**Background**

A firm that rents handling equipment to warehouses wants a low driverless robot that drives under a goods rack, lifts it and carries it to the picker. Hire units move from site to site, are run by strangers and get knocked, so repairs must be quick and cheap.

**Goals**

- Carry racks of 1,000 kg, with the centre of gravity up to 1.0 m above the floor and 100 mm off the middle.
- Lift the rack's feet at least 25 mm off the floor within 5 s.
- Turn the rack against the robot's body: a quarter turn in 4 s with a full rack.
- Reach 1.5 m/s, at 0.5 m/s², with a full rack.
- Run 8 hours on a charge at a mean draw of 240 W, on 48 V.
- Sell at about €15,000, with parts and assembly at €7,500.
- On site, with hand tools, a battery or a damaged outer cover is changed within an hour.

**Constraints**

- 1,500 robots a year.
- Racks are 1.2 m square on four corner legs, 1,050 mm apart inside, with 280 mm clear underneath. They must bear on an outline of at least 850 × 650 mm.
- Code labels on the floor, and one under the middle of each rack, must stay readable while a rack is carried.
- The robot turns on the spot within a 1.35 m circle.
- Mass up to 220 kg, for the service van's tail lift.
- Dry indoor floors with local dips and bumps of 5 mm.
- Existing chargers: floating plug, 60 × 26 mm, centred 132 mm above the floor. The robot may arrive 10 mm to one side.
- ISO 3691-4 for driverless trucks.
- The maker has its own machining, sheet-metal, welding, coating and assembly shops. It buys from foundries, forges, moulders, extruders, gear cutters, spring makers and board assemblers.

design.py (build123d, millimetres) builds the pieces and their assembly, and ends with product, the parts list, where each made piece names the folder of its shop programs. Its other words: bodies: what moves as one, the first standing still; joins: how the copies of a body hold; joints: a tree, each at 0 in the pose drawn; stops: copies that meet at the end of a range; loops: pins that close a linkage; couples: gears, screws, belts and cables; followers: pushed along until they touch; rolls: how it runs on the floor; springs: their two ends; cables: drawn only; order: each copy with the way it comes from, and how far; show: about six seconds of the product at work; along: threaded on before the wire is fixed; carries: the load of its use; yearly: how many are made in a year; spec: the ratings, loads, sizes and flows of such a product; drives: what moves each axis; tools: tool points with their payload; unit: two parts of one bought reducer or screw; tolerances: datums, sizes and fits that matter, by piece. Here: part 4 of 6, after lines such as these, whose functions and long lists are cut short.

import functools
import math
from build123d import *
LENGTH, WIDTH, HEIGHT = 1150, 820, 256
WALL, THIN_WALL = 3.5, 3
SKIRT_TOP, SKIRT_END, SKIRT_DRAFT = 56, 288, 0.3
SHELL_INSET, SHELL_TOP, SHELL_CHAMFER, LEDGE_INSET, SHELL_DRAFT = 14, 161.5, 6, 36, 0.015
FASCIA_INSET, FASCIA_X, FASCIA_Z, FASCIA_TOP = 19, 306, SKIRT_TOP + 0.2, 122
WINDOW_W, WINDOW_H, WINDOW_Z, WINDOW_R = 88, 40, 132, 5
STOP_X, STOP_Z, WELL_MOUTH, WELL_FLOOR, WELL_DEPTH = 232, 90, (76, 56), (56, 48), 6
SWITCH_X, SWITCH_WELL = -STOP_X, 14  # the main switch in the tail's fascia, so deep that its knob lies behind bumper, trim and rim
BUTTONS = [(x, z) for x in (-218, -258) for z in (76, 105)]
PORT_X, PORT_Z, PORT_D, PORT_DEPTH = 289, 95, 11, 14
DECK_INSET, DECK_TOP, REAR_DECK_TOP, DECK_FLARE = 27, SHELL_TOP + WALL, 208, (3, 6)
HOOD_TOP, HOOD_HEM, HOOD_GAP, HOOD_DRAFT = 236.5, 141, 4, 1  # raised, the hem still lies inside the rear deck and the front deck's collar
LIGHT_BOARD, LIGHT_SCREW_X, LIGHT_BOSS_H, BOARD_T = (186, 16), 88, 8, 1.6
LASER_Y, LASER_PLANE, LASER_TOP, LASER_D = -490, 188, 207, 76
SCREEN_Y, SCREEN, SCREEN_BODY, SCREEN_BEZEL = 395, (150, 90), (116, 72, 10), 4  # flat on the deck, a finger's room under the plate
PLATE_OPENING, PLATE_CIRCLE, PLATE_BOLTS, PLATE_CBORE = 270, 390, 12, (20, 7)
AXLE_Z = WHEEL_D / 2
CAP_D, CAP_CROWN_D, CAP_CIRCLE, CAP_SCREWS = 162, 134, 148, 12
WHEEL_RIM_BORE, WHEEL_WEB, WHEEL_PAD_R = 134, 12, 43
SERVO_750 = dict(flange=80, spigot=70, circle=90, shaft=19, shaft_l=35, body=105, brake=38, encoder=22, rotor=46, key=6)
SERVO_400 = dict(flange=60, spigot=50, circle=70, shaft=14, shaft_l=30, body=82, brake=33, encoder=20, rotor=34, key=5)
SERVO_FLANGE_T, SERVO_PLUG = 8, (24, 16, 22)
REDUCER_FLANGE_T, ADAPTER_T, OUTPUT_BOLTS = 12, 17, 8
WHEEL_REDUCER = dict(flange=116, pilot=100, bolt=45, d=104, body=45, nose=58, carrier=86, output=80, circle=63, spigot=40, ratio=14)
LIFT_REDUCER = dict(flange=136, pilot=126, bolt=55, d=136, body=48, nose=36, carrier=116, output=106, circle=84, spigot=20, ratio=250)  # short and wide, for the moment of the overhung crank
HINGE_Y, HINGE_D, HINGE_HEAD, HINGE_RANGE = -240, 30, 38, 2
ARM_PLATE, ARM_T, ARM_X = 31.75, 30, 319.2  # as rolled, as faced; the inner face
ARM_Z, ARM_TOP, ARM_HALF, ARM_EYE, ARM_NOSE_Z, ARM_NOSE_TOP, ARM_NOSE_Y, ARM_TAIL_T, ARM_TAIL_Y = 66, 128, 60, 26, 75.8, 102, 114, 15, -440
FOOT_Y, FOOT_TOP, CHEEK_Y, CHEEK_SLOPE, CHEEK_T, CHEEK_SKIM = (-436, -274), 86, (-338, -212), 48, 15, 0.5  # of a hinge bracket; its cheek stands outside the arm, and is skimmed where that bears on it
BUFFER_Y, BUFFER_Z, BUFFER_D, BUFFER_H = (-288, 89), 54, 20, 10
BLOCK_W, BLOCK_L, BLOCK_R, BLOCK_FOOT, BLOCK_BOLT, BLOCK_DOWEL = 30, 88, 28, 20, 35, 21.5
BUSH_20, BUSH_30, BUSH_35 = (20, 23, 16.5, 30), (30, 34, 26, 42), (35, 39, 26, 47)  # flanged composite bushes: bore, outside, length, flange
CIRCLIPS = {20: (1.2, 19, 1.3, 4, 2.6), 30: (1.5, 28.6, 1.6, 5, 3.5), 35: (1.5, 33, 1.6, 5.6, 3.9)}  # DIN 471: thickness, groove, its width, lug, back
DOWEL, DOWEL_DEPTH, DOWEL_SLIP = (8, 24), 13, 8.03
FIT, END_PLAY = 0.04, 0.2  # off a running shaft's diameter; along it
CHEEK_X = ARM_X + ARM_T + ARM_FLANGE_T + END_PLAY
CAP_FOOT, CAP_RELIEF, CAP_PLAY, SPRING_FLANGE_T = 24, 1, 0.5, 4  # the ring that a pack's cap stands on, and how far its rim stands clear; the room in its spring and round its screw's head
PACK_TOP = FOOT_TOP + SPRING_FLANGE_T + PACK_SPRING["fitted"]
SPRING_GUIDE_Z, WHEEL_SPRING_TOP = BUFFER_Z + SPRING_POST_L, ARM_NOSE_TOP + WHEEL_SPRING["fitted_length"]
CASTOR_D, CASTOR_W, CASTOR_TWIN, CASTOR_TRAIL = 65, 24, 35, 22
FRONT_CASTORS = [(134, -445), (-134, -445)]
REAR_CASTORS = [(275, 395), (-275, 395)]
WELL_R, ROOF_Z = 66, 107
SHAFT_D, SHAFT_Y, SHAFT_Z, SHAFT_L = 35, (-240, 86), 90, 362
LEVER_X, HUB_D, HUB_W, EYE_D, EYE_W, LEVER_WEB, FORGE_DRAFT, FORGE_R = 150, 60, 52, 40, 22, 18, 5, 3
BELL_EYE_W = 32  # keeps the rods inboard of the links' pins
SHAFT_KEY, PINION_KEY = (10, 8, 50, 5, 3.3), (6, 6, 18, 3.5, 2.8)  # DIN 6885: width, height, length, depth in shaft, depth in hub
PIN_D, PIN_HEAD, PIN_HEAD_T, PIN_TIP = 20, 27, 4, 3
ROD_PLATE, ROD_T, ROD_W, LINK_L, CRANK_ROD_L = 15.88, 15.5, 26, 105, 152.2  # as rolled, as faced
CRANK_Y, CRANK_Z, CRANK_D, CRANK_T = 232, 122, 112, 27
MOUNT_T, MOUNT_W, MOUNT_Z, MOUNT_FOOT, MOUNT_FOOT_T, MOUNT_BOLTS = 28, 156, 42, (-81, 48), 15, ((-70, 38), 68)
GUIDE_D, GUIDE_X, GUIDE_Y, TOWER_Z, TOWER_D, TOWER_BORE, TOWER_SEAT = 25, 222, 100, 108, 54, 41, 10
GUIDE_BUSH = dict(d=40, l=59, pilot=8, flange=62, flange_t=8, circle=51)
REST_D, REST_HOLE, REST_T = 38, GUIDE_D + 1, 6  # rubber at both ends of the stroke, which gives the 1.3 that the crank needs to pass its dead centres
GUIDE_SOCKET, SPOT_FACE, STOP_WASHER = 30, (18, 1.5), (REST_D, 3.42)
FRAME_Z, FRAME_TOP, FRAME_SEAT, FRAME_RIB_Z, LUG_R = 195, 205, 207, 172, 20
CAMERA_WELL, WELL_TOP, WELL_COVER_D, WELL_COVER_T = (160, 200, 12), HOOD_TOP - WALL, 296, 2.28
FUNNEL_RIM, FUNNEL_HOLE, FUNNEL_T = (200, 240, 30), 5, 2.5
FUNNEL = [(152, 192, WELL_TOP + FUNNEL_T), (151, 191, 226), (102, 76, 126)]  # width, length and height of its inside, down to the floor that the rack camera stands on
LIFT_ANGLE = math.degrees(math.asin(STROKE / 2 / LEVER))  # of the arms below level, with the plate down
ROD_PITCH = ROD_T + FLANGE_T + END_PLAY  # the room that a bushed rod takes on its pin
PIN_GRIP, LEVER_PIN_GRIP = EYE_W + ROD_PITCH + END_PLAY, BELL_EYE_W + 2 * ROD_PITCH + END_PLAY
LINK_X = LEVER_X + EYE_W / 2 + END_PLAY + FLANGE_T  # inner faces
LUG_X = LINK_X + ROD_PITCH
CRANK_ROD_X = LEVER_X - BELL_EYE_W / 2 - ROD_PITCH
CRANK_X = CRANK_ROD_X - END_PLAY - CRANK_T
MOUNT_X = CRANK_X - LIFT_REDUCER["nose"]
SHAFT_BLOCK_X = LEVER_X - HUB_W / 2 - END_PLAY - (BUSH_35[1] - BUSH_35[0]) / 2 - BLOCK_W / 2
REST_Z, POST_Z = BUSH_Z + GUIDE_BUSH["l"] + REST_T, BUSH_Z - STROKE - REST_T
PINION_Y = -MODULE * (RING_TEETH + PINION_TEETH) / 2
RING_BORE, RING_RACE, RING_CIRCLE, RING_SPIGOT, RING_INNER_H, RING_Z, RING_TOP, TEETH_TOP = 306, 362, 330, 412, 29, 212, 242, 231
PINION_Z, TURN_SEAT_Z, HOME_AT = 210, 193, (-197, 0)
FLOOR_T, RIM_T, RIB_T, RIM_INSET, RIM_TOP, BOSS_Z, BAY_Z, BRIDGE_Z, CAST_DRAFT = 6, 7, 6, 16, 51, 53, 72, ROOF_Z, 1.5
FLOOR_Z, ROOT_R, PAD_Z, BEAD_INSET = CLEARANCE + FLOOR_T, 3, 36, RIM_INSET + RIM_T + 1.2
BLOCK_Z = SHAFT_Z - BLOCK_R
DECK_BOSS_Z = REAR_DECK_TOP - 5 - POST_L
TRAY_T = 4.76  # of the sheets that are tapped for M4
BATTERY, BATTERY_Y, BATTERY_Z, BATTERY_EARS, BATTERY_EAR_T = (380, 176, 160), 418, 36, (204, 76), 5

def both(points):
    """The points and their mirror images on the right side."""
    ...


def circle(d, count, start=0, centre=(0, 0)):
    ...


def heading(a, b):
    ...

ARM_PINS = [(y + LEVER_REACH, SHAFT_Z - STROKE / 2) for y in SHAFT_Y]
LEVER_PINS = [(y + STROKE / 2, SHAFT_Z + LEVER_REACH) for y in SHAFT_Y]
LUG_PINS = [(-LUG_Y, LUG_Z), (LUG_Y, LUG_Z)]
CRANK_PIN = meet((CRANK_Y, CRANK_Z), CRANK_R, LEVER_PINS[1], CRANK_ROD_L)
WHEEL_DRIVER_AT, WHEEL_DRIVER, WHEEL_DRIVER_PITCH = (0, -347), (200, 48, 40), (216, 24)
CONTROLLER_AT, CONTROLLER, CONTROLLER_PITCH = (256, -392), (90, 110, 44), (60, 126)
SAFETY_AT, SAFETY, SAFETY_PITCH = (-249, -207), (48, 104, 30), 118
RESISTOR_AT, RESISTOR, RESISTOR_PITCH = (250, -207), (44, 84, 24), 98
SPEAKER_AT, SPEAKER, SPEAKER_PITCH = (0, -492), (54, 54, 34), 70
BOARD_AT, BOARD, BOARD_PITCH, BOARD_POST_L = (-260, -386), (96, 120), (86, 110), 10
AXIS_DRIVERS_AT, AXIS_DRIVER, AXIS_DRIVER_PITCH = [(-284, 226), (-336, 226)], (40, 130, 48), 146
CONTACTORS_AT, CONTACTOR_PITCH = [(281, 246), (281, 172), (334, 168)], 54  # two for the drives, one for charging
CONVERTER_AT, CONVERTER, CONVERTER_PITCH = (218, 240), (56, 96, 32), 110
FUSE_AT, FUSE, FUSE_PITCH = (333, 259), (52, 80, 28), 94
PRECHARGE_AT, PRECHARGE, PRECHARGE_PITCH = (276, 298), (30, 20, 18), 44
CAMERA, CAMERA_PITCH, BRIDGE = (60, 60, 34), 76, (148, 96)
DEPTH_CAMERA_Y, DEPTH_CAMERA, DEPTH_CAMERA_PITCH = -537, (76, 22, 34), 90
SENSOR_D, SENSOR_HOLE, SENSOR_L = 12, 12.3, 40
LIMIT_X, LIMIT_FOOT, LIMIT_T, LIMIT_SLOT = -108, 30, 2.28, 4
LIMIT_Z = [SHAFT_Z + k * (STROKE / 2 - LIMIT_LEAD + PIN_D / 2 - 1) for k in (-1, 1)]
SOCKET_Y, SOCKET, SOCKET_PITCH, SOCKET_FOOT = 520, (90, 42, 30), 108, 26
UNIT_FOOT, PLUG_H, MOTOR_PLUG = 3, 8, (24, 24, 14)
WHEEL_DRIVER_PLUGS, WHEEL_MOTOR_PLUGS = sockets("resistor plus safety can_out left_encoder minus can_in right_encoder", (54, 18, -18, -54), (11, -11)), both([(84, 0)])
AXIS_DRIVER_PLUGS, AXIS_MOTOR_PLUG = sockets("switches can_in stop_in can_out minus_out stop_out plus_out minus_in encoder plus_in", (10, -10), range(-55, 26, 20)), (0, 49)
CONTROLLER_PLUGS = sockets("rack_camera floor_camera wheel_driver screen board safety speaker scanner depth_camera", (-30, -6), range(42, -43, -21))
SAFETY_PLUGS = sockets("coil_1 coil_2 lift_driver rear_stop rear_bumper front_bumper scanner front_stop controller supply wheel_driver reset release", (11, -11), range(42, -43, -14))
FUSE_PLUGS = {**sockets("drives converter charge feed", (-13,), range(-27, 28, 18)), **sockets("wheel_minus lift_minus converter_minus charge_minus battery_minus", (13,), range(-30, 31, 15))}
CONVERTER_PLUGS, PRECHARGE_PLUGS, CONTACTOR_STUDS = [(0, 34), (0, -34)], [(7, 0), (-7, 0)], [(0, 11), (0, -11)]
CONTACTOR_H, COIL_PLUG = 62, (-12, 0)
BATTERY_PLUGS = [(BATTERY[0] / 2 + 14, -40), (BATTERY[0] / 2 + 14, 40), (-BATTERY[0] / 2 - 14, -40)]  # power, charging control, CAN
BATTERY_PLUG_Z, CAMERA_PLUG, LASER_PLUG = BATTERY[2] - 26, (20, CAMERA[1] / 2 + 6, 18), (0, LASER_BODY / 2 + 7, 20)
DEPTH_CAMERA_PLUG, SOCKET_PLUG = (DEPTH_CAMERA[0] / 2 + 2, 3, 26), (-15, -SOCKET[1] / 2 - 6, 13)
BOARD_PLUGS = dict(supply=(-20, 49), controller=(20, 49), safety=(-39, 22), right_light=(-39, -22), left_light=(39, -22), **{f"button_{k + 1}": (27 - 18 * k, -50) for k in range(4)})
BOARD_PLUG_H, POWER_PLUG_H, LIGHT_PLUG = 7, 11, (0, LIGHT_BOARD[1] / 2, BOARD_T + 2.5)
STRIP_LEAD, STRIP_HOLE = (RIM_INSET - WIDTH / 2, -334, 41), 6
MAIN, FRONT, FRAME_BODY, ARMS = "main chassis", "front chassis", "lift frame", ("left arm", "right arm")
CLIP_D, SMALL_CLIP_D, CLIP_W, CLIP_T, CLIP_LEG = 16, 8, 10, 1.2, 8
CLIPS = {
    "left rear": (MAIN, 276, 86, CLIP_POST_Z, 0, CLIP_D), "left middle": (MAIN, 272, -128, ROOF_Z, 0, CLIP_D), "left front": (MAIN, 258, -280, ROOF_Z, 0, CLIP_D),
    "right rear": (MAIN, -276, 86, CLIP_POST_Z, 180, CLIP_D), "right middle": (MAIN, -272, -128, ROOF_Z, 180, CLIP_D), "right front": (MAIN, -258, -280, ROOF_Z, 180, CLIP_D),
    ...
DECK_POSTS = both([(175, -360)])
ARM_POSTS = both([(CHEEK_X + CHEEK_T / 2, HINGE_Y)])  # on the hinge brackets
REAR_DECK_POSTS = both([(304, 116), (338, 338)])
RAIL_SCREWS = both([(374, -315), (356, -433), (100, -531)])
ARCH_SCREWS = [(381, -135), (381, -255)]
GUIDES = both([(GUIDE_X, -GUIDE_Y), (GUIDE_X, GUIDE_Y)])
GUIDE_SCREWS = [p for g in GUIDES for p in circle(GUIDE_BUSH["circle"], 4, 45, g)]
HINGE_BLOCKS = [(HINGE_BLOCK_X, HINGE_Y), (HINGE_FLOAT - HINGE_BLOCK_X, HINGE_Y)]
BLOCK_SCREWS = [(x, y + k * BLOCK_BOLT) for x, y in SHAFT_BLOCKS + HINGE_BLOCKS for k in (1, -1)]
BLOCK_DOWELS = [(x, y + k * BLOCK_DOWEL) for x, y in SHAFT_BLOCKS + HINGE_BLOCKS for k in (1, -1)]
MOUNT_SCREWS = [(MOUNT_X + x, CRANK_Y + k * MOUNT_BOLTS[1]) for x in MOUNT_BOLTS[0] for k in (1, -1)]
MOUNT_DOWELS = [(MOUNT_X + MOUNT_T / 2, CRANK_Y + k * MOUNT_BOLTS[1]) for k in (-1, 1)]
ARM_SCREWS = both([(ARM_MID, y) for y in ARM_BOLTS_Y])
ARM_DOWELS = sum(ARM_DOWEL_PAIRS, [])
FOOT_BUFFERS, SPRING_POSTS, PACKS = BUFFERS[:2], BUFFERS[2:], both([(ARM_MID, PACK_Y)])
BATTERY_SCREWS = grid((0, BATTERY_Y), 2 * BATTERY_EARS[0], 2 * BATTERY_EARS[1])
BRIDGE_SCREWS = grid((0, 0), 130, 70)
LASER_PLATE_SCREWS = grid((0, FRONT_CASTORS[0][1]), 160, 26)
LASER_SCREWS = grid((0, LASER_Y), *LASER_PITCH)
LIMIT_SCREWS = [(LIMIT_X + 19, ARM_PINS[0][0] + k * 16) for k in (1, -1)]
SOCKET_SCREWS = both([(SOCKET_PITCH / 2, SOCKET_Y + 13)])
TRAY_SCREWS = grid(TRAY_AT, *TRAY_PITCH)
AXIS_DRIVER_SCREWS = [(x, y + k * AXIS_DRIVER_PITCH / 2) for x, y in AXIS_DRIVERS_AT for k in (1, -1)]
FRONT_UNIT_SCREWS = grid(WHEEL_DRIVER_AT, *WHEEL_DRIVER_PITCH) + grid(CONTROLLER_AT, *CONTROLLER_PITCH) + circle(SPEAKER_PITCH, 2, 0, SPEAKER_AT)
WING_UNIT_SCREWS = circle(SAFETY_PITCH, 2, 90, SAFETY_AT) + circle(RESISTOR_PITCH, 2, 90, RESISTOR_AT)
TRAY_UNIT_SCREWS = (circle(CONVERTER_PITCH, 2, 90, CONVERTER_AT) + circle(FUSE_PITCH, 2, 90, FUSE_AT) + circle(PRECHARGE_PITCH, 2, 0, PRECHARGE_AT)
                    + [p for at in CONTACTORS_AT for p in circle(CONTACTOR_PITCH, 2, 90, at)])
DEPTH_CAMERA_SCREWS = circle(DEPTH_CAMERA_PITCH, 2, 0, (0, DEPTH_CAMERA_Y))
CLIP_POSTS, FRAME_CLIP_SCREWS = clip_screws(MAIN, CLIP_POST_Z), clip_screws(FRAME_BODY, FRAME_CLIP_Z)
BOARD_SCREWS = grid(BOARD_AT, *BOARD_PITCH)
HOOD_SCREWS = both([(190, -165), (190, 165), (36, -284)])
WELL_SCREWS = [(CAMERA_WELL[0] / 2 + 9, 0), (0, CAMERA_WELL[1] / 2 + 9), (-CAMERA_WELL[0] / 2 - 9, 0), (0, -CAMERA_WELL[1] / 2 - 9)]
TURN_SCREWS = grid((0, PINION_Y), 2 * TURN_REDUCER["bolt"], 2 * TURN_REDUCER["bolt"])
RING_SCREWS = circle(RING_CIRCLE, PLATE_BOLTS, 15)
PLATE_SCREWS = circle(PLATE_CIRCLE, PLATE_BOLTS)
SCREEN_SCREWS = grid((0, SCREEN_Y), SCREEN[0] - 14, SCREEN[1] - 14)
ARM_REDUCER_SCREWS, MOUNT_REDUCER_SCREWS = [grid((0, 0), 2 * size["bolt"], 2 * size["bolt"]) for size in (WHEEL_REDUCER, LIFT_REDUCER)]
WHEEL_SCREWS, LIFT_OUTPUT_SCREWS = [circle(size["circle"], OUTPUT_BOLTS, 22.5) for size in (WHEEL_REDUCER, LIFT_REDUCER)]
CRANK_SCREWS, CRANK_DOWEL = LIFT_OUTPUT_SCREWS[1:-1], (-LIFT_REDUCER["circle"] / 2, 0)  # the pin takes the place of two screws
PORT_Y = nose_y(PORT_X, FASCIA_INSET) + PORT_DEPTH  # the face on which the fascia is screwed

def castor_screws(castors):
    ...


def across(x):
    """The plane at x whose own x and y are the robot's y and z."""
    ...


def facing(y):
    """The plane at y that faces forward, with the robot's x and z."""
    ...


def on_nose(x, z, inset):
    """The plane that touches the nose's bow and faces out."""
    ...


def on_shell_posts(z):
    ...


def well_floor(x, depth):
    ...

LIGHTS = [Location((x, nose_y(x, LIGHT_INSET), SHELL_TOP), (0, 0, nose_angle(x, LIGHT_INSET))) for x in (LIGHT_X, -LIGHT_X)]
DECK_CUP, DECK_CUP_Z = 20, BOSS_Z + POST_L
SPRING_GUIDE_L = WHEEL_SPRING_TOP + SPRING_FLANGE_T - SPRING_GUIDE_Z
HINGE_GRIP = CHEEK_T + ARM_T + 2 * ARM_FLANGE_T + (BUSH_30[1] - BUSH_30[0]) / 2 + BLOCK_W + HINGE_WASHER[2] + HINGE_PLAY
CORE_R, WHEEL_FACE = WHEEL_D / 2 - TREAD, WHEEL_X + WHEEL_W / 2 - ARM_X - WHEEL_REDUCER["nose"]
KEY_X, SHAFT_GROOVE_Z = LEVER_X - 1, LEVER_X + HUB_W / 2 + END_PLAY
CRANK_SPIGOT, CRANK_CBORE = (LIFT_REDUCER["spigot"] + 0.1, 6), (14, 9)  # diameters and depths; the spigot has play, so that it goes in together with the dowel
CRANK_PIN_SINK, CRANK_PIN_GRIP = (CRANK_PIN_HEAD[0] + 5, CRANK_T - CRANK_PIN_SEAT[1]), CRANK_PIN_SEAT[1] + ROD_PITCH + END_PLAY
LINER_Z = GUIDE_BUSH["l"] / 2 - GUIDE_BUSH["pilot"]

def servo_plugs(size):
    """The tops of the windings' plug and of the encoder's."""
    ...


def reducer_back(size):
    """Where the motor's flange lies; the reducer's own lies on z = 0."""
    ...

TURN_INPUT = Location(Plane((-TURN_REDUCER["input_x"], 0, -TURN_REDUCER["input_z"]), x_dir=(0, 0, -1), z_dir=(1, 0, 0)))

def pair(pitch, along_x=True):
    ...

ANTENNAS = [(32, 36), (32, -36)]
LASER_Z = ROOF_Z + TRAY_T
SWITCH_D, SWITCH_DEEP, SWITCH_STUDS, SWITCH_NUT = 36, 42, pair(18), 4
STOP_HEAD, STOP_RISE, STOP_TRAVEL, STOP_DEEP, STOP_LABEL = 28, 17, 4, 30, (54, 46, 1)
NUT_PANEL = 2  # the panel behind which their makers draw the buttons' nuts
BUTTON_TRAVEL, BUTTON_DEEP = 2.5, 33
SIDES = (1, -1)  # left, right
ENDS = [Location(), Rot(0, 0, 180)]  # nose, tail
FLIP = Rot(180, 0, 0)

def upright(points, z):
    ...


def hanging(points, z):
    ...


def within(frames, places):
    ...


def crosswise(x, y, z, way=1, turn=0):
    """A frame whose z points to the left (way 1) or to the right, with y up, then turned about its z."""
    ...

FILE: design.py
def rod_place(x, a, b):
    return crosswise(x, *a, 1, heading(a, b))


def in_groove(d, grip):
    """The circlip of a pin, from under its head."""
    return Pos(0, 0, -grip - CIRCLIPS[d][0])


def on_key_seat(d, key, z):
    return Location(Plane((d / 2 - key[3], 0, z), x_dir=(0, 0, 1), z_dir=(1, 0, 0)))


def servo_screws(size):
    return hanging(circle(size["circle"], 4, 45), -SERVO_FLANGE_T)


WHEEL_DRIVES = [crosswise(s * ARM_X, 0, AXLE_Z, s) for s in SIDES]
WHEEL_MOTORS = within(WHEEL_DRIVES, [Pos(0, 0, reducer_back(WHEEL_REDUCER))])
WHEELS = within(WHEEL_DRIVES, [Pos(0, 0, WHEEL_REDUCER["nose"])])
HINGE_PINS, ARM_EYE_PLACES = [[crosswise(s * x, HINGE_Y, AXLE_Z, s) for s in SIDES] for x in (CHEEK_X + CHEEK_T, ARM_X + ARM_T)]
HINGE_BLOCK_PLACES = [crosswise(*at, AXLE_Z, s) for at, s in zip(HINGE_BLOCKS, SIDES)]
HINGE_BLOCK_BACKS = within(HINGE_BLOCK_PLACES, [Pos(0, 0, -BLOCK_W / 2) * FLIP])
CASTORS = FRONT_CASTORS + REAR_CASTORS
CASTOR_WHEELS = [(x + s * CASTOR_TWIN / 2, y - CASTOR_TRAIL, CASTOR_D / 2) for x, y in CASTORS for s in SIDES]

SHAFTS = [crosswise(0, y, SHAFT_Z, 1, -LIFT_ANGLE) for y in SHAFT_Y]
SHAFT_BLOCK_PLACES = [crosswise(s * SHAFT_BLOCK_X, y, SHAFT_Z, s) for y in SHAFT_Y for s in SIDES]
LINKS = [(s, low, high) for low, high in zip(ARM_PINS, LUG_PINS) for s in SIDES]
LOWER_PINS = [crosswise(s * (LINK_X + ROD_T), *low, s) for s, low, _ in LINKS]
UPPER_PINS = [crosswise(s * (LUG_X + EYE_W), *high, s) for s, _, high in LINKS]
LEVER_PIN_PLACES = [crosswise(LEVER_X + BELL_EYE_W / 2, *at) for at in LEVER_PINS]
TIE_ROD_X = CRANK_ROD_X - ROD_PITCH
LIFT_DRIVE = crosswise(MOUNT_X, CRANK_Y, CRANK_Z)
LIFT_INPUT = LIFT_DRIVE * Rot(0, 0, -90)  # the motor's plugs face the tail
LIFT_MOTOR = LIFT_INPUT * Pos(0, 0, reducer_back(LIFT_REDUCER))
CRANK_TURN = Rot(0, 0, heading((CRANK_Y, CRANK_Z), CRANK_PIN))
CRANK = LIFT_DRIVE * CRANK_TURN * Pos(0, 0, LIFT_REDUCER["nose"])
CRANK_PIN_PLACE = crosswise(CRANK_X + CRANK_PIN_SINK[1], *CRANK_PIN, -1)

TURN_DRIVE = Pos(0, PINION_Y, TURN_SEAT_Z)
TURN_OUTPUT = TURN_DRIVE * Rot(0, 0, 90)
TURN_MOTOR = TURN_DRIVE * TURN_INPUT

STOPS = within(ENDS, [well_floor(STOP_X, WELL_DEPTH).location])
BUTTON_PLACES = [on_nose(x, z, FASCIA_INSET).location for x, z in BUTTONS]
MAIN_SWITCH = ENDS[1] * well_floor(SWITCH_X, SWITCH_WELL).location
LIMIT_BRACKET = Pos(LIMIT_X, ARM_PINS[0][0], PAD_Z)
SENSOR_GAP = 2
LIMIT_FACE = -(LEVER_X - EYE_W / 2 - END_PLAY - CIRCLIPS[PIN_D][2] - PIN_TIP - SENSOR_GAP)
LIMIT_SENSORS = [crosswise(LIMIT_FACE, ARM_PINS[0][0], z, -1) for z in LIMIT_Z]
SOCKET_PLACE = Location(Plane((0, SOCKET_Y, WINDOW_Z), x_dir=(-1, 0, 0), z_dir=(0, 1, 0)))
CAMERAS = [Pos(0, 0, FUNNEL[-1][2]), Pos(0, 0, BRIDGE_Z) * Rot(0, 0, 90) * FLIP]
TRAY_TOP, BOARD_Z = BAY_Z + TRAY_T, BOSS_Z + BOARD_POST_L
LIGHT_BOARD_Z = -LIGHT_BOSS_H - BOARD_T
SCREEN_Z = REAR_DECK_TOP
DEPTH_CAMERA_PLACE = Pos(0, DEPTH_CAMERA_Y, LASER_Z)
CLIP_PLACES = {name: Location((x, y, z), (0, 0, way)) * (FLIP if on == FRAME_BODY else Location()) for name, (on, x, y, z, way, _) in CLIPS.items()}

PLACES = {
    "Buffer": upright(FOOT_BUFFERS, BUFFER_Z),
    "Hinge block": HINGE_BLOCK_PLACES,
    "Hinge bush": within(HINGE_BLOCK_PLACES, [Pos(0, 0, BLOCK_W / 2)]),
    "Arm bush": within(ARM_EYE_PLACES, [Location(), Pos(0, 0, -ARM_T) * FLIP]),
    "Cheek bush": HINGE_PINS,
    "Hinge pin": HINGE_PINS,
    "Hinge shim": [HINGE_BLOCK_BACKS[1], HINGE_BLOCK_PLACES[1] * Pos(0, 0, (BLOCK_W + BUSH_30[1] - BUSH_30[0]) / 2)],
    "Hinge circlip": within(HINGE_PINS, [in_groove(HINGE_D, HINGE_GRIP)]),
    "Block screw": upright(BLOCK_SCREWS, BLOCK_Z + BLOCK_FOOT),
    "Drive arm": [across(x).location for x in (ARM_X, -ARM_X - ARM_T)],
    "Dowel": upright(ARM_DOWELS, ARM_Z - DOWEL[1] / 2) + upright(MOUNT_DOWELS, MOUNT_Z - DOWEL[1] / 2) + upright(BLOCK_DOWELS, BLOCK_Z - DOWEL[1] / 2)
    + within([CRANK], upright([CRANK_DOWEL], -DOWEL[1] / 2)),
    "Arm screw": upright(ARM_SCREWS, FOOT_TOP),
    "Spring cap": upright(PACKS, FOOT_TOP),
    "Pack spring": upright(PACKS, FOOT_TOP + SPRING_FLANGE_T),
    "Pack screw": hanging(PACKS, PACK_TOP),
    "Spring post": upright(SPRING_POSTS, BUFFER_Z),
    "Ring buffer": upright(SPRING_POSTS, BUFFER_Z),
    "Wheel spring": upright(SPRING_POSTS, ARM_NOSE_TOP),
    "Spring guide": hanging(SPRING_POSTS, SPRING_GUIDE_Z + SPRING_GUIDE_L),
    "Spring guide screw": upright(SPRING_POSTS, SPRING_GUIDE_Z + SPRING_GUIDE_L),
    "Reducer screw": within(WHEEL_DRIVES, hanging(ARM_REDUCER_SCREWS, -REDUCER_FLANGE_T)) + within([LIFT_DRIVE], hanging(MOUNT_REDUCER_SCREWS, -REDUCER_FLANGE_T)),
    "Motor screw": within([*WHEEL_MOTORS, LIFT_MOTOR], servo_screws(SERVO_750)),
    "Wheel screw": within(WHEELS, upright(WHEEL_SCREWS, WHEEL_WEB)),
    "Hub cap": within(WHEELS, [Pos(0, 0, WHEEL_FACE)]),
    "Hub cap screw": within(WHEELS, upright(circle(CAP_CIRCLE, CAP_SCREWS), WHEEL_FACE + THIN_WALL)),
    "Castor screw": upright(castor_screws(CASTORS), ROOF_Z),
    "Shaft block": SHAFT_BLOCK_PLACES,
    "Shaft bush": within(SHAFT_BLOCK_PLACES, [Pos(0, 0, BLOCK_W / 2)]),
    "Shaft key": within(SHAFTS, [on_key_seat(SHAFT_D, SHAFT_KEY, s * KEY_X) for s in SIDES]),
    "Shaft circlip": within(SHAFTS, [Pos(0, 0, SHAFT_GROOVE_Z), in_groove(SHAFT_D, SHAFT_GROOVE_Z)]),
    "Lift link": [rod_place(LINK_X if s > 0 else -LINK_X - ROD_T, low, high) for s, low, high in LINKS],
    "Rod bush": [place for s, low, high in LINKS for place in (crosswise(s * LINK_X, *low, -s), crosswise(s * (LINK_X + ROD_T), *high, s))]
    + [crosswise(CRANK_ROD_X + ROD_T, *at) for at in (CRANK_PIN, LEVER_PINS[1])] + [crosswise(TIE_ROD_X + ROD_T, *at) for at in LEVER_PINS],
    "Link pin": [*LOWER_PINS, *UPPER_PINS],
    "Pin circlip": within([*LOWER_PINS, *UPPER_PINS], [in_groove(PIN_D, PIN_GRIP)]) + [CRANK_PIN_PLACE * in_groove(PIN_D, CRANK_PIN_GRIP)]
    + within(LEVER_PIN_PLACES, [in_groove(PIN_D, LEVER_PIN_GRIP)]),
    "Crank screw": within([CRANK], upright(CRANK_SCREWS, CRANK_T - CRANK_CBORE[1])),
    "Mount screw": upright(MOUNT_SCREWS, MOUNT_Z + MOUNT_FOOT_T),
    "Guide bush": upright(GUIDES, TOWER_Z),
    "Guide liner": upright(GUIDES, TOWER_Z + LINER_Z),
    "Guide bush screw": upright(GUIDE_SCREWS, TOWER_Z + GUIDE_BUSH["flange_t"]),
    "Guide post": upright(GUIDES, POST_Z),
    "Stop washer": upright(GUIDES, POST_Z),
    "Stop washer screw": hanging(GUIDES, POST_Z - STOP_WASHER[1]),
    "Rest pad": upright(GUIDES, REST_Z) + upright(GUIDES, POST_Z + REST_T),
    "Post screw": upright(GUIDES, FRAME_TOP - SPOT_FACE[1]),
    "Ring screw": upright(RING_SCREWS, FRAME_SEAT + RING_INNER_H - CRANK_CBORE[1]),
    "Plate screw": upright(PLATE_SCREWS, HEIGHT - PLATE_CBORE[1]),
    "Turning reducer screw": upright(TURN_SCREWS, FRAME_TOP),
    "Turning motor screw": within([TURN_MOTOR], servo_screws(SERVO_400)),
    "Well cover screw": upright(WELL_SCREWS, WELL_TOP + FUNNEL_T + WELL_COVER_T),
    "Housing screw": upright(HOOD_SCREWS, HOOD_TOP),
    "Sensor": [*LIMIT_SENSORS, Pos(*HOME_AT, RING_Z - SENSOR_GAP)],
    "Sensor nut": [crosswise(x, ARM_PINS[0][0], z, way) for z in LIMIT_Z for x, way in ((LIMIT_X, -1), (LIMIT_X + LIMIT_T, 1))]
    + [Pos(*HOME_AT, FRAME_TOP), Pos(*HOME_AT, FRAME_Z) * FLIP],
    "Bracket screw": upright(LIMIT_SCREWS, PAD_Z + LIMIT_T) + upright(SOCKET_SCREWS, BOSS_Z + TRAY_T) + upright(BRIDGE_SCREWS, BRIDGE_Z + TRAY_T) + upright(TRAY_SCREWS, TRAY_TOP),
    "Rack camera screw": within(CAMERAS[:1], upright(pair(CAMERA_PITCH), UNIT_FOOT)),
    "Rack camera nut": within(CAMERAS[:1], hanging(pair(CAMERA_PITCH), -FUNNEL_T)),
    "Camera screw": within(CAMERAS[1:], upright(pair(CAMERA_PITCH), UNIT_FOOT)),
    "Socket screw": within([SOCKET_PLACE], upright(pair(SOCKET_PITCH), UNIT_FOOT)),
    "Battery screw": upright(BATTERY_SCREWS, BOSS_Z + BATTERY_EAR_T),
    "Contactor": upright(CONTACTORS_AT, TRAY_TOP),
    "Tray unit screw": upright(TRAY_UNIT_SCREWS, TRAY_TOP + UNIT_FOOT),
    "Axis driver": [Location((*at, BAY_Z), (0, 0, turn)) for at, turn in zip(AXIS_DRIVERS_AT, (0, 180))],
    "Wing unit screw": upright(WING_UNIT_SCREWS, BOSS_Z + UNIT_FOOT),
    "Axis driver screw": upright(AXIS_DRIVER_SCREWS, BAY_Z + UNIT_FOOT),
    "Front unit screw": upright(FRONT_UNIT_SCREWS, BOSS_Z + UNIT_FOOT) + upright(LASER_PLATE_SCREWS, LASER_Z),
    "Laser screw": upright(LASER_SCREWS + DEPTH_CAMERA_SCREWS, LASER_Z + UNIT_FOOT),
    "Antenna": within([Pos(*CONTROLLER_AT, BOSS_Z)], upright(ANTENNAS, CONTROLLER[2])),

    "Board post": upright(BOARD_SCREWS, BOSS_Z),
    "Board screw": upright(BOARD_SCREWS, BOARD_Z + BOARD_T),
    "Wheel arch": ENDS,
    "Rail screw": within(ENDS, upright(RAIL_SCREWS, SKIRT_TOP)),
    "Arch screw": within(ENDS, upright(both(ARCH_SCREWS), SKIRT_TOP)),
    "Fascia screw": within(ENDS, [facing(PORT_Y - THIN_WALL).location * Pos(s * PORT_X, PORT_Z) for s in SIDES]),
    "Cover post": upright(DECK_POSTS, BOSS_Z) + within(ENDS, on_shell_posts(BOSS_Z)) + upright(REAR_DECK_POSTS, DECK_BOSS_Z),
    "Clip post": upright(CLIP_POSTS, BOSS_Z),
    "Cable clip": [place for name, place in CLIP_PLACES.items() if CLIPS[name][-1] == CLIP_D],
    "Small cable clip": [place for name, place in CLIP_PLACES.items() if CLIPS[name][-1] == SMALL_CLIP_D],
    "Clip screw": [place * Pos(CLIPS[name][-1] / 2 + CLIP_LEG, 0, 2 * CLIP_T) for name, place in CLIP_PLACES.items()],
    "Arm post": upright(ARM_POSTS, ARM_TOP),
    "Shell screw": within(ENDS, on_shell_posts(SHELL_TOP)),
    "Front deck screw": upright(DECK_POSTS + ARM_POSTS, DECK_CUP_Z + WALL),
    "Rear deck screw": upright(REAR_DECK_POSTS, REAR_DECK_TOP),
    "Light board": within(LIGHTS, [Pos(0, 0, LIGHT_BOARD_Z)]),
    "Light screw": within(LIGHTS, hanging(pair(2 * LIGHT_SCREW_X), LIGHT_BOARD_Z)),
    "Screen screw": upright(SCREEN_SCREWS, SCREEN_Z + SCREEN_BEZEL / 2),
}
for names, places in (
        (["Wheel reducer housing", "Wheel reducer input", "Wheel reducer output"], WHEEL_DRIVES),
        (["Wheel motor stator", "Wheel motor rotor", "Wheel motor brake", "Wheel motor encoder"], WHEEL_MOTORS),
        (["Wheel core", "Wheel tread"], WHEELS),
        (["Castor plate", "Castor fork"], upright(CASTORS, 0)),
        (["Castor wheel"], [crosswise(*at) for at in CASTOR_WHEELS]),
        (["Cross shaft"], SHAFTS),
        (["Bell crank"], within(SHAFTS, [Pos(0, 0, LEVER_X)])),
        (["Lift arm"], within(SHAFTS, [Pos(0, 0, -LEVER_X)])),
        (["Lever pin"], LEVER_PIN_PLACES),
        (["Code camera"], CAMERAS),
        (["Shell", "Bumper", "Bumper rail", "Bumper switch strip", "Mirrored wheel arch"], ENDS),
        (["Stop button body", "Stop button head", "Stop button collar"], STOPS),
        (["Stop button nut"], within(STOPS, [Pos(0, 0, NUT_PANEL - THIN_WALL)])),
        (["Push button body", "Push button cap"], BUTTON_PLACES),
        (["Push button nut"], within(BUTTON_PLACES, [Pos(0, 0, NUT_PANEL - THIN_WALL)])),
        (["Light lens"], LIGHTS)):
    PLACES.update(dict.fromkeys(names, places))


def laid(name, piece):
    return [(place, piece) for place in PLACES[name]]


# ======== Cables
# 48 V: battery (40 Ah, 80 A, 160 A peak) - main switch in the tail - fuse block, which has the minus bar and three ways:
#   80 A - two contactors in series - wheel driver (2 x 20 A, 60 A peak), lift driver (20 A) and plate driver (10 A), in single cores of 10 mm2. A resistor across the first contactor precharges the drivers.
#   40 A - charging contactor - charging socket (30 A), in single cores of 6 mm2. The battery's board closes it only while the pilot contact finds the charger, so the socket is dead on the road.
#   10 A - converter (24 V, 10 A) - interface board (8 A fuse), where each branch has a fuse of its own: controller 3.15 A, safety controller and brakes 4 A, each light 0.25 A, the board's logic 0.5 A.
#   The three power leads end in JST VH plugs (10 A). The controller feeds three cameras, the screen and, in the CAN cable, the drivers' logic.
# Each motor has one cable for windings and brake (4 x 2.5 + 2 x 0.5 mm2; the turning motor 4 x 1 + 2 x 0.5) and one for its encoder. The limit switches go to the lift driver, the home switch to the plate driver.
# Both stop buttons, both bumper strips and the scanner go to the safety controller. It alone supplies the four brakes and the drivers' two STO channels, by a stop lead to each driver: open, the torque is off and the brakes are on.
# Lift and plate hang on its undelayed outputs: on any trip their STO and brake supply drop at once (stop category 0), and their brakes stop the lift within 0.1 s and the plate, under a full rack and capped at 30 degrees/s, within 0.6 s.
# Only the wheels ramp down first (stop category 1: 1.2 m/s2, 1.7 s at most), into the battery or the braking resistor.
# Then the delayed outputs drop the wheels' STO and brake supply, and for a button or bumper both contactors, whose mirror contacts are read back.
# The wheel driver's stop lead repeats both encoders, from which the safety controller watches the speed and switches the scanner's fields; a bus lead tells the controller what has tripped.
# The four buttons go to the interface board. The second poles of two of them go to the safety controller: reset, and a hold-to-run release of the wheel brakes for pushing the robot clear.
# Clips hold the harness clear of the lift, and anchor its loops. The ties that bundle it between them are left out

RED, BLUE, MOTOR_LEAD, SIGNAL, YELLOW = "red rubber", "blue rubber", "orange rubber", "grey rubber", "yellow rubber"


def terminal(body, place, point, way=(0, 0, 1)):
    """Where a cable leaves a plug, and which way."""
    at = (place * Pos(point)).position
    return body, at, (place * Pos(Vector(point) + way)).position - at


def beside(end, *shift):
    return end[0], end[1] + shift, end[2]


def on_top(body, place, height, plugs):
    return [terminal(body, place, (x, y, height)) for x, y in plugs]


def by_name(body, place, height, plugs):
    return dict(zip(plugs, on_top(body, place, height, plugs.values())))


def angled(body, place, middle, reach, way):
    """An angled plug, whose cable leaves its side."""
    return terminal(body, place, Vector(middle) + Vector(way) * reach, way)


def on_motor_plug(body, place, height, at, way):
    return angled(body, place, (*at, height + MOTOR_PLUG[2] / 2), MOTOR_PLUG[0] / 2, way)


def on_servo(body, place, size, way):
    """The windings' cable and the encoder's."""
    power, encoder = map(Vector, servo_plugs(size))
    return [angled(body, place, power - (0, SERVO_PLUG[1] / 2 - 2, 0), abs(Vector(way).dot(Vector(SERVO_PLUG) - (0, 4, 0))) / 2, way), terminal(body, place, encoder, (0, 1, 0))]


WHEEL_DRIVER_PLACE, (LIFT_DRIVER_PLACE, PLATE_DRIVER_PLACE) = Pos(*WHEEL_DRIVER_AT, BOSS_Z), PLACES["Axis driver"]
AT_BATTERY = [terminal(MAIN, Pos(0, BATTERY_Y, BATTERY_Z), (x, y, BATTERY_PLUG_Z), (math.copysign(1, x), 0, 0)) for x, y in BATTERY_PLUGS]
AT_SWITCH = [terminal(MAIN, MAIN_SWITCH, (x, y, -SWITCH_DEEP), (0, 0, -1)) for x, y in SWITCH_STUDS]
AT_FUSE = by_name(MAIN, Pos(*FUSE_AT, TRAY_TOP), FUSE[2] + PLUG_H, FUSE_PLUGS)
AT_K1, AT_K2, AT_K3 = [on_top(MAIN, place, CONTACTOR_H, [*CONTACTOR_STUDS, COIL_PLUG]) for place in PLACES["Contactor"]]  # in, out, coil
AT_PRECHARGE = on_top(MAIN, Pos(*PRECHARGE_AT, TRAY_TOP), PRECHARGE[2] + PLUG_H, PRECHARGE_PLUGS)
AT_CONVERTER = on_top(MAIN, Pos(*CONVERTER_AT, TRAY_TOP), CONVERTER[2] + PLUG_H, CONVERTER_PLUGS)
AT_LIFT_DRIVER, AT_PLATE_DRIVER = [by_name(MAIN, place, AXIS_DRIVER[2] + PLUG_H, AXIS_DRIVER_PLUGS) for place in PLACES["Axis driver"]]
AT_LIFT_DRIVER["motor"] = on_motor_plug(MAIN, LIFT_DRIVER_PLACE, AXIS_DRIVER[2], AXIS_MOTOR_PLUG, (1, 0, 0))
AT_PLATE_DRIVER["motor"] = on_motor_plug(MAIN, PLATE_DRIVER_PLACE, AXIS_DRIVER[2], AXIS_MOTOR_PLUG, (0, 1, 0))
AT_WHEEL_DRIVER = by_name(FRONT, WHEEL_DRIVER_PLACE, WHEEL_DRIVER[2] + PLUG_H, WHEEL_DRIVER_PLUGS)
AT_WHEEL_DRIVER["left_motor"], AT_WHEEL_DRIVER["right_motor"] = [on_motor_plug(FRONT, WHEEL_DRIVER_PLACE, WHEEL_DRIVER[2], at, (s, 0, 0)) for at, s in zip(WHEEL_MOTOR_PLUGS, SIDES)]
AT_CONTROLLER = by_name(FRONT, Pos(*CONTROLLER_AT, BOSS_Z), CONTROLLER[2] + PLUG_H, CONTROLLER_PLUGS)
AT_SAFETY = by_name(MAIN, Pos(*SAFETY_AT, BOSS_Z), SAFETY[2] + PLUG_H, SAFETY_PLUGS)
AT_BOARD = by_name(FRONT, Pos(*BOARD_AT, BOARD_Z), BOARD_T + BOARD_PLUG_H, BOARD_PLUGS)
AT_BOARD.update({name: beside(AT_BOARD[name], 0, 0, POWER_PLUG_H - BOARD_PLUG_H) for name in ("supply", "controller", "safety")})
AT_RESISTOR = terminal(MAIN, Pos(*RESISTOR_AT, BOSS_Z), (0, 0, RESISTOR[2] + PLUG_H))
AT_SPEAKER = angled(FRONT, Pos(*SPEAKER_AT, BOSS_Z), (0, 0, SPEAKER[2] + PLUG_H / 2), 4, (0, 1, 0))
AT_WHEEL_MOTORS = [on_servo(arm, place, SERVO_750, (-s, 0, 0)) for arm, place, s in zip(ARMS, WHEEL_MOTORS, SIDES)]
AT_LIFT_MOTOR, AT_TURNING_MOTOR = on_servo(MAIN, LIFT_MOTOR, SERVO_750, (0, 0, -1)), on_servo(FRAME_BODY, TURN_MOTOR, SERVO_400, (0, 1, 0))
AT_SENSORS = [terminal(body, place, (0, 0, -SENSOR_L), (0, 0, -1)) for body, place in zip((MAIN, MAIN, FRAME_BODY), PLACES["Sensor"])]
AT_CAMERAS = [terminal(body, place, CAMERA_PLUG, (0, 1, 0)) for body, place in zip((FRAME_BODY, MAIN), CAMERAS)]
AT_LASER = terminal(FRONT, Pos(0, LASER_Y, LASER_Z), LASER_PLUG, (0, 1, 0))
AT_DEPTH_CAMERA = terminal(FRONT, DEPTH_CAMERA_PLACE, DEPTH_CAMERA_PLUG, (1, 0, 0))
AT_SOCKET = [terminal(MAIN, SOCKET_PLACE, Vector(SOCKET_PLUG) + (0, -1, z), (-1, 0, 0)) for z in (-7, 0, 7)]  # plus, minus, pilot and CAN
AT_SCREEN = terminal(MAIN, Pos(0, SCREEN_Y, SCREEN_Z), (0, -SCREEN_BODY[1] / 2, 3 - SCREEN_BODY[2]), (0, -1, 0))
AT_STOPS = [terminal(body, place, (0, 0, -STOP_DEEP), (0, 0, -1)) for body, place in zip((FRONT, MAIN), STOPS)]
AT_STRIPS = [terminal(body, place, STRIP_LEAD, (1, 0, 0)) for body, place in zip((FRONT, MAIN), ENDS)]
AT_BUTTONS = [terminal(FRONT, place, (0, 0, -BUTTON_DEEP), (0, 0, -1)) for place in BUTTON_PLACES]
AT_LIGHTS = [terminal(FRONT, place, LIGHT_PLUG, (0, 1, 0)) for place in PLACES["Light board"]]
BEND = 3.2  # diameters


def clipped(name, x, z, before, after):
    """The clip's body, and two corners that lead a cable through its bore, so far off its middle."""
    body, *_, d = CLIPS[name]
    return [body, *[(CLIP_PLACES[name] * Pos(x, y, d / 2 + CLIP_T + z)).position for y in (before, after)]]


def cable(d, finish, start, end, route):
    """From plug to plug round the route's corners. They lie on the first plug's body until the route names another."""
    body, bodies, points = start[0], [], [start[1]]
    for step in route:
        if isinstance(step, str):
            body = step
        else:
            bodies.append(body)
            points.append(Vector(step))
    points.append(end[1])
    through = [start]
    for body, a, b, c in zip(bodies, points, points[1:], points[2:]):
        before, after = (b - a).normalized(), (c - b).normalized()
        reach = max(BEND * d * math.tan(math.radians(before.get_angle(after)) / 2), 1)
        through += [(body, b - before * reach, before), (body, b + after * reach, after)]
    through.append((end[0], end[1], -end[2]))
    return {"d": d, "finish": finish, "through": [[body, [round(v, 1) for v in at], [round(v, 3) for v in way]] for body, at, way in through]}


CABLES = [
    cable(6, RED, beside(AT_BATTERY[0], 0, 9, 0), AT_SWITCH[1], [(222, 387, 170), (227, 448, 142), (214, 438, 90)]),  # battery to the main switch
    cable(6, RED, AT_SWITCH[0], AT_FUSE["feed"], [(202, 457, 90), (214, 433, 111), (320, 286, 135)]),  # main switch to the fuses
    cable(6, BLUE, beside(AT_BATTERY[0], 0, -9, 0), AT_FUSE["battery_minus"], [(213, 369, 170), (346, 289, 130)]),  # battery to the minus bar
    cable(6, RED, AT_FUSE["drives"], beside(AT_K1[0], 2, 0, 0), [(320, 232, 158), (283, 257, 162)]),  # 80 A fuse to the first contactor
    cable(6, RED, beside(AT_K1[1], 2, 0, 0), AT_K2[0], [(283, 235, 161), (281, 183, 160)]),  # first to second contactor
    cable(3, RED, AT_PRECHARGE[0], beside(AT_K1[0], -3.5, 1, 0), [(283, 298, 140), (278, 258, 155)]),  # precharge resistor, in
    cable(3, RED, AT_PRECHARGE[1], beside(AT_K1[1], -3.5, -1, 0), [(269, 298, 123), (278, 234, 157)]),  # precharge resistor, out
    cable(6, RED, beside(AT_K2[1], 3.2, 0, 0), AT_WHEEL_DRIVER["plus"], [  # wheel driver, plus
        (284, 161, 155), *clipped("left rear", -0.5, 3.5, 32, -60), *clipped("left middle", -3, 3.5, 8, -14), *clipped("left front", -3.5, 3.5, 19, -24), FRONT, (18, -336, 125)]),
    cable(6, BLUE, AT_FUSE["wheel_minus"], AT_WHEEL_DRIVER["minus"], [  # wheel driver, minus
        (346, 229, 131), *clipped("left rear", -0.5, -3, 10, -17), (280, -14, 155), *clipped("left middle", 0, -3, 10, -6), *clipped("left front", -1.5, -4, 17, -20), FRONT, (18, -358, 124)]),
    cable(5, RED, AT_RESISTOR, AT_WHEEL_DRIVER["resistor"], [(250, -207, 146), *clipped("left front", 3, 4.5, 8, -14), (250, -314, 131), FRONT, (54, -336, 118)]),  # braking resistor, 2 x 1.5 mm2
    cable(6, RED, beside(AT_K2[1], -3.2, 0, 0), AT_LIFT_DRIVER["plus_in"], [  # lift driver, plus
        (278, 161, 169), (251, 280, 124), *clipped("tail left", 0, 1.5, 12, -33), *clipped("tail right", 1, -1.5, 8, -16), (-251, 299, 129), (-294, 251, 161)]),
    cable(6, BLUE, AT_FUSE["lift_minus"], AT_LIFT_DRIVER["minus_in"], [  # lift driver, minus
        (346, 244, 143), *clipped("tail left", 0, -5, 41, -30), (-74, 326, 76), *clipped("tail right", -5, 0, 6, -23), (-201, 309, 93), (-294, 231, 164)]),
    cable(6, RED, AT_LIFT_DRIVER["plus_out"], AT_PLATE_DRIVER["plus_in"], [(-274, 231, 150), (-326, 201, 149)]),  # on to the plate driver, plus
    cable(6, BLUE, AT_LIFT_DRIVER["minus_out"], AT_PLATE_DRIVER["minus_in"], [(-274, 211, 156), (-326, 221, 156)]),  # on to the plate driver, minus
    cable(5, RED, AT_FUSE["charge"], AT_K3[0], [(320, 268, 135), (334, 179, 163)]),  # 40 A fuse to the charging contactor
    cable(5, RED, AT_K3[1], AT_SOCKET[0], [(334, 157, 158), (194, 509, 135), (70, 529, 108), (19, 526, 104)]),  # charging socket, plus
    cable(5, BLUE, AT_FUSE["charge_minus"], AT_SOCKET[1], [(346, 274, 144), (190, 510, 126), (69, 533, 104)]),  # charging socket, minus
    cable(4, SIGNAL, beside(AT_BATTERY[1], 0, 8, 0), AT_SOCKET[2], [(222, 466, 170), (212, 505, 148), (32, 540, 104)]),  # charger's pilot and CAN
    cable(3, SIGNAL, beside(AT_BATTERY[1], 0, -8, 0), AT_K3[2], [(213, 450, 170), (322, 168, 160)]),  # charging contactor's coil
    cable(3, RED, AT_FUSE["converter"], beside(AT_CONVERTER[0], 6, 0, 0), [(320, 250, 123), (273, 276, 139), (224, 274, 127)]),  # converter, plus
    cable(3, BLUE, AT_FUSE["converter_minus"], beside(AT_CONVERTER[0], -6, 0, 0), [(346, 259, 144), (212, 274, 129)]),  # converter, minus
    cable(6, RED, AT_CONVERTER[1], AT_BOARD["supply"], [  # 24 V and its return, 2 x 1.25 mm2
        (218, 206, 144), (254, 158, 129), (283, 110, 169), *clipped("left rear", 5, 0, 6, -37), (282, -16, 161), *clipped("left middle", 3.5, 2.5, 8, -33),
        *clipped("left front", 4.5, -1, 6, -20), *clipped("nose left", 3.5, 0.5, -9, 11), *clipped("nose right", 4, 3, -37, 94), (-280, -337, 90)]),
    cable(5, RED, AT_BOARD["controller"], AT_CONTROLLER["board"], [  # controller's 24 V and CAN, 2 x 0.75 + 2 x 0.34 mm2
        (-240, -337, 86), (-118, -408, 134), *clipped("nose right", -2, 0, 8, -32), *clipped("nose left", -2, 3, 8, -41), (226, -392, 124)]),
    cable(4, RED, AT_BOARD["safety"], AT_SAFETY["supply"], [(-299, -364, 137), *clipped("right front", 0, 6, 11, -8), (-260, -221, 102)]),  # safety controller's and brakes' 24 V, 2 x 0.5 mm2
    cable(10, MOTOR_LEAD, AT_WHEEL_DRIVER["left_motor"], AT_WHEEL_MOTORS[0][0], [  # left wheel motor and brake
        (109, -347, 100), *clipped("left motor 1", -1.5, 0.5, -22, 7), *clipped("left motor 2", -1, 1.5, -18, 28), ARMS[0], (156, -20, 138)]),
    cable(10, MOTOR_LEAD, AT_WHEEL_DRIVER["right_motor"], AT_WHEEL_MOTORS[1][0], [  # right wheel motor and brake
        (-116, -347, 100), *clipped("right motor 1", 2, 1, 22, -22), *clipped("right motor 2", 1, 1.5, 12, -22), ARMS[1], (-156, -21, 138)]),
    cable(10, MOTOR_LEAD, AT_LIFT_DRIVER["motor"], AT_LIFT_MOTOR[0], [(-268, 275, 127), (-201, 289, 135), (-127, 280, 122)]),  # lift motor and brake
    cable(8, MOTOR_LEAD, AT_PLATE_DRIVER["motor"], AT_TURNING_MOTOR[0], [  # turning motor and brake; these three lie in a bow that the lift draws up
        (-336, 156, 127), (-297, 73, 136), *clipped("loop foot", 0.5, 3, 8, -15), (-78, 17, 153), *clipped("loop head", 1, 2.5, -16, 8), (-116, -190, 157)]),
    cable(4, SIGNAL, AT_PLATE_DRIVER["encoder"], AT_TURNING_MOTOR[1], [  # turning motor's encoder
        (-346, 201, 146), *clipped("loop foot", 0, -5.5, 38, -11), (-112, 56, 140), *clipped("loop head", -5, 1, -96, 37), (-155, -188, 139), (-174, -191, 157)]),
    cable(3, SIGNAL, AT_PLATE_DRIVER["switches"], AT_SENSORS[2], [  # home switch
        (-346, 281, 144), (-315, 172, 155), *clipped("loop foot", 6.5, 0, 25, -11), *clipped("loop head", -2, -4, -190, 12), (-140, -156, 169), (-197, 0, 157)]),
    cable(4, SIGNAL, AT_LIFT_DRIVER["encoder"], AT_LIFT_MOTOR[1], [(-274, 251, 144), (-242, 293, 132), (-175, 292, 122)]),  # lift motor's encoder
    cable(4, SIGNAL, AT_WHEEL_DRIVER["left_encoder"], AT_WHEEL_MOTORS[0][1], [  # left wheel's encoder
        (54, -358, 117), MAIN, (172, -321, 111), *clipped("left motor 1", 5, -3, -23, 55), *clipped("left motor 2", 2, -5.5, -6, 32), ARMS[0], (53, -6, 138), (93, 0, 155)]),
    cable(4, SIGNAL, AT_WHEEL_DRIVER["right_encoder"], AT_WHEEL_MOTORS[1][1], [  # right wheel's encoder
        (-54, -358, 117), *clipped("right motor 1", -3.5, -4.5, 12, -38), *clipped("right motor 2", -3.5, -4.5, 23, -34), ARMS[1], (-93, 0, 156)]),
    cable(3, SIGNAL, beside(AT_LIFT_DRIVER["switches"], 3, 0, 0), AT_SENSORS[0], [  # lower limit switch
        (-271, 171, 142), *clipped("loop foot", -4.5, 0, 51, -8), (-129, 8, 152), *clipped("limits", -0.5, -0.5, 8, -10), (-80, -166, 52)]),
    cable(3, SIGNAL, beside(AT_LIFT_DRIVER["switches"], -3, 0, 0), AT_SENSORS[1], [  # upper limit switch
        (-277, 171, 140), (-263, 109, 138), *clipped("loop foot", -3.5, -3, 21, -10), (-122, 7, 151), *clipped("limits", 1.5, 2, 9, -8), (-82, -166, 128)]),
    cable(5, SIGNAL, AT_CONTROLLER["wheel_driver"], AT_WHEEL_DRIVER["can_in"], [(226, -371, 124), (-18, -358, 124)]),  # CAN and 24 V to the wheel driver
    cable(5, SIGNAL, AT_LIFT_DRIVER["can_in"], AT_WHEEL_DRIVER["can_out"], [  # on to the lift driver
        (-294, 171, 142), *clipped("right rear", 1, -0.5, -14, 67), *clipped("right middle", -2, 3, -9, 14), *clipped("right front", 4.5, 3, -32, 37), FRONT, (-54, -336, 120)]),
    cable(4, SIGNAL, AT_LIFT_DRIVER["can_out"], AT_PLATE_DRIVER["can_in"], [(-294, 191, 143), (-326, 281, 143)]),  # on to the plate driver
    cable(4, SIGNAL, AT_PLATE_DRIVER["can_out"], AT_BATTERY[2], [(-326, 261, 148), (-212, 378, 170)]),  # CAN on to the battery
    cable(6, YELLOW, AT_SAFETY["wheel_driver"], AT_WHEEL_DRIVER["safety"], [  # wheel driver's stop lead: ramp, delayed STO and brake supply, and both encoders
        (-238, -235, 111), *clipped("right front", -4.5, -1, -10, 21), FRONT, (-18, -336, 125)]),
    cable(4, YELLOW, AT_LIFT_DRIVER["stop_in"], AT_SAFETY["lift_driver"], [  # lift driver's stop lead: undelayed STO and brake supply
        (-274, 191, 140), *clipped("right rear", -3.5, -2, -6, 67), *clipped("right middle", -6, 0, -9, 8), (-238, -179, 103)]),
    cable(4, YELLOW, AT_LIFT_DRIVER["stop_out"], AT_PLATE_DRIVER["stop_in"], [(-294, 211, 137), (-304, 225, 150), (-346, 261, 141)]),  # on to the plate driver, undelayed too
    cable(4, SIGNAL, AT_SAFETY["controller"], AT_CONTROLLER["safety"], [  # bus between both controllers
        (-238, -221, 107), *clipped("right front", -2, -5.5, -10, 18), FRONT, (-75, -405, 125), *clipped("nose right", -0.5, 6, 6, -46), *clipped("nose left", 2, 5.5, 8, -9), (250, -392, 130)]),
    cable(3.5, YELLOW, AT_K1[2], AT_SAFETY["coil_1"], [  # first contactor's coil and mirror contact
        (269, 246, 160), (258, 286, 137), *clipped("tail left", 5, 3.5, 8, -29), *clipped("tail right", 4.5, 2, 6, -10), (-213, 218, 76), *clipped("right rear", 0, -5, -9, 59), (-280, -22, 151),
        *clipped("right middle", -1.5, -4.5, -8, 9), (-238, -165, 102)]),
    cable(3.5, YELLOW, AT_K2[2], AT_SAFETY["coil_2"], [  # second contactor's coil and mirror contact
        (269, 172, 158), (256, 236, 133), (199, 295, 117), *clipped("tail left", -4, 4.5, 9, -90), *clipped("tail right", -0.5, 4, 21, -9), (-238, 261, 97),
        *clipped("right rear", -1, 4.5, -9, 82), *clipped("right middle", 3.5, 3.5, -7, 8), (-260, -165, 100)]),
    cable(4, YELLOW, beside(AT_LASER, -7, 0, 0), AT_SAFETY["scanner"], [  # scanner's 24 V, stop outputs and field inputs
        (-7, -443, 132), *clipped("nose right", -3.5, -4.5, -10, 37), *clipped("right front", 1, -1.5, 42, -10), (-238, -207, 104)]),
    cable(3.5, YELLOW, AT_STOPS[0], AT_SAFETY["front_stop"], [  # front stop button
        (218, -476, 90), (203, -460, 111), *clipped("nose left", -6, 1, -9, 6), (21, -416, 124), *clipped("nose right", -4.5, 4, -6, 7), (-97, -403, 134),
        *clipped("right front", -4.5, 4, 10, -36), (-260, -207, 100)]),
    cable(3.5, YELLOW, AT_STOPS[1], AT_SAFETY["rear_stop"], [  # rear stop button
        (-218, 477, 90), (-219, 441, 110), *clipped("right rear", 3, 3.5, -144, 69), *clipped("right middle", 6, 0.5, -10, 22), (-260, -179, 100)]),
    cable(3, YELLOW, AT_STRIPS[0], AT_SAFETY["front_bumper"], [(-386, -334, 41), (-318, -300, 64), (-298, -296, 80), MAIN, (-280, -257, 115), (-260, -193, 98)]),  # front bumper
    cable(3, YELLOW, AT_STRIPS[1], AT_SAFETY["rear_bumper"], [  # rear bumper
        (385, 334, 41), (225, 311, 92), *clipped("tail left", 5, -1.5, 6, -71), *clipped("tail right", 5.5, -3, 26, -15), (-217, 220, 78), *clipped("right rear", 3.5, -4, -10, 10),
        (-285, -4, 160), *clipped("right middle", 3.5, -3.5, -11, 20), (-238, -193, 101)]),
    cable(2.5, YELLOW, beside(AT_BUTTONS[2], -4, 1, 0), AT_SAFETY["reset"], [(-248, -471, 76), *clipped("right front", 2, -5, 6, -6), (-260, -235, 99)]),  # reset
    cable(2.5, YELLOW, beside(AT_BUTTONS[3], -4, 1, 0), AT_SAFETY["release"], [(-248, -471, 105), *clipped("right front", 5, -4.5, 7, -20), (-238, -249, 99)]),  # brake release
    cable(4, SIGNAL, AT_CAMERAS[0], AT_CONTROLLER["rack_camera"], [  # rack camera, in a bow that the lift draws up
        (20, 75, 144), *clipped("rack camera", 0, 0, -22, 26), (76, 138, 140), MAIN, (68, 90, 120), (60, -40, 116), *clipped("cameras 1", 2, 0, 12, -9),
        *clipped("cameras 2", 2, 0, 59, -7), (76, -245, 122), *clipped("cameras 3", 0, 2, 11, -9), (166, -319, 135), FRONT, (226, -350, 117)]),
    cable(4, SIGNAL, AT_CAMERAS[1], AT_CONTROLLER["floor_camera"], [  # floor camera
        (51, 20, 89), *clipped("cameras 1", -2, 0, 6, -6), (46, -142, 111), *clipped("cameras 2", -2, 0, 6, -8), (73, -250, 122), *clipped("cameras 3", 0, -2, 15, -9), (194, -316, 137), FRONT,
        (250, -350, 117)]),
    cable(4, SIGNAL, AT_DEPTH_CAMERA, AT_CONTROLLER["depth_camera"], [(63, -534, 138), (226, -434, 119)]),  # depth camera
    cable(3.5, SIGNAL, AT_SCREEN, AT_CONTROLLER["screen"], [  # screen
        (0, 345, 201), (200, 350, 201), *clipped("left rear", -5.5, 2, 220, -56), *clipped("left middle", -5, -1, 9, -6), *clipped("left front", -6, -1.5, 48, -15),
        (221, -304, 107), FRONT, (250, -371, 118)]),
    cable(4, SIGNAL, beside(AT_LASER, 7, 0, 0), AT_CONTROLLER["scanner"], [(7, -444, 132), *clipped("nose left", 0.5, -4, 12, -46), (250, -413, 125)]),  # scanner's data
    cable(3, SIGNAL, AT_SPEAKER, AT_CONTROLLER["speaker"], [(0, -454, 91), *clipped("nose left", 4.5, -4.5, 11, -80), (226, -413, 118)]),  # speaker
    cable(3.5, SIGNAL, AT_LIGHTS[0], AT_BOARD["left_light"], [  # left light, 3 x 0.13 mm2: 24 V and the returns of red and green
        (220, -464, 156), *clipped("nose left", -5, -3, -21, 6), (37, -415, 111), *clipped("nose right", 3.5, -3.5, -7, 7), (-176, -392, 121), (-221, -408, 80)]),
    cable(3.5, SIGNAL, AT_LIGHTS[1], AT_BOARD["right_light"], [(-219, -460, 156), (-299, -408, 81)]),  # right light
    cable(2.5, SIGNAL, AT_BUTTONS[0], AT_BOARD["button_1"], [(-206, -485, 76), (-233, -436, 84)]),  # button 1
    cable(2.5, SIGNAL, AT_BUTTONS[1], AT_BOARD["button_2"], [(-206, -484, 105), (-251, -436, 80)]),  # button 2
    cable(2.5, SIGNAL, AT_BUTTONS[2], AT_BOARD["button_3"], [(-243, -469, 76), (-269, -436, 97)]),  # button 3
    cable(2.5, SIGNAL, AT_BUTTONS[3], AT_BOARD["button_4"], [(-243, -468, 105), (-287, -436, 80)]),  # button 4
]


# ======== The product

def made(name, material, finish):
    return {name: {"folder": name.lower().replace(" ", "_"), "material": material, "finish": finish}}


def dowel_holes(places, d=DOWEL_SLIP, size="H7", position=0.02):
    return [{"at": list(at), "d": d, "size": size, "position": position} for at in places]


def slot_widths(*ends):
    """Each dowel's slot is gauged at one of its round ends."""
    return [{"at": list(at), "d": DOWEL_SLIP, "size": "H9"} for at in ends]


def faces_at(place, *points):
    return [{"at": list(at), "place": place} for at in points]


def held(*features):
    return {"general": "ISO 2768-mK", "features": [feature for group in features for feature in group]}
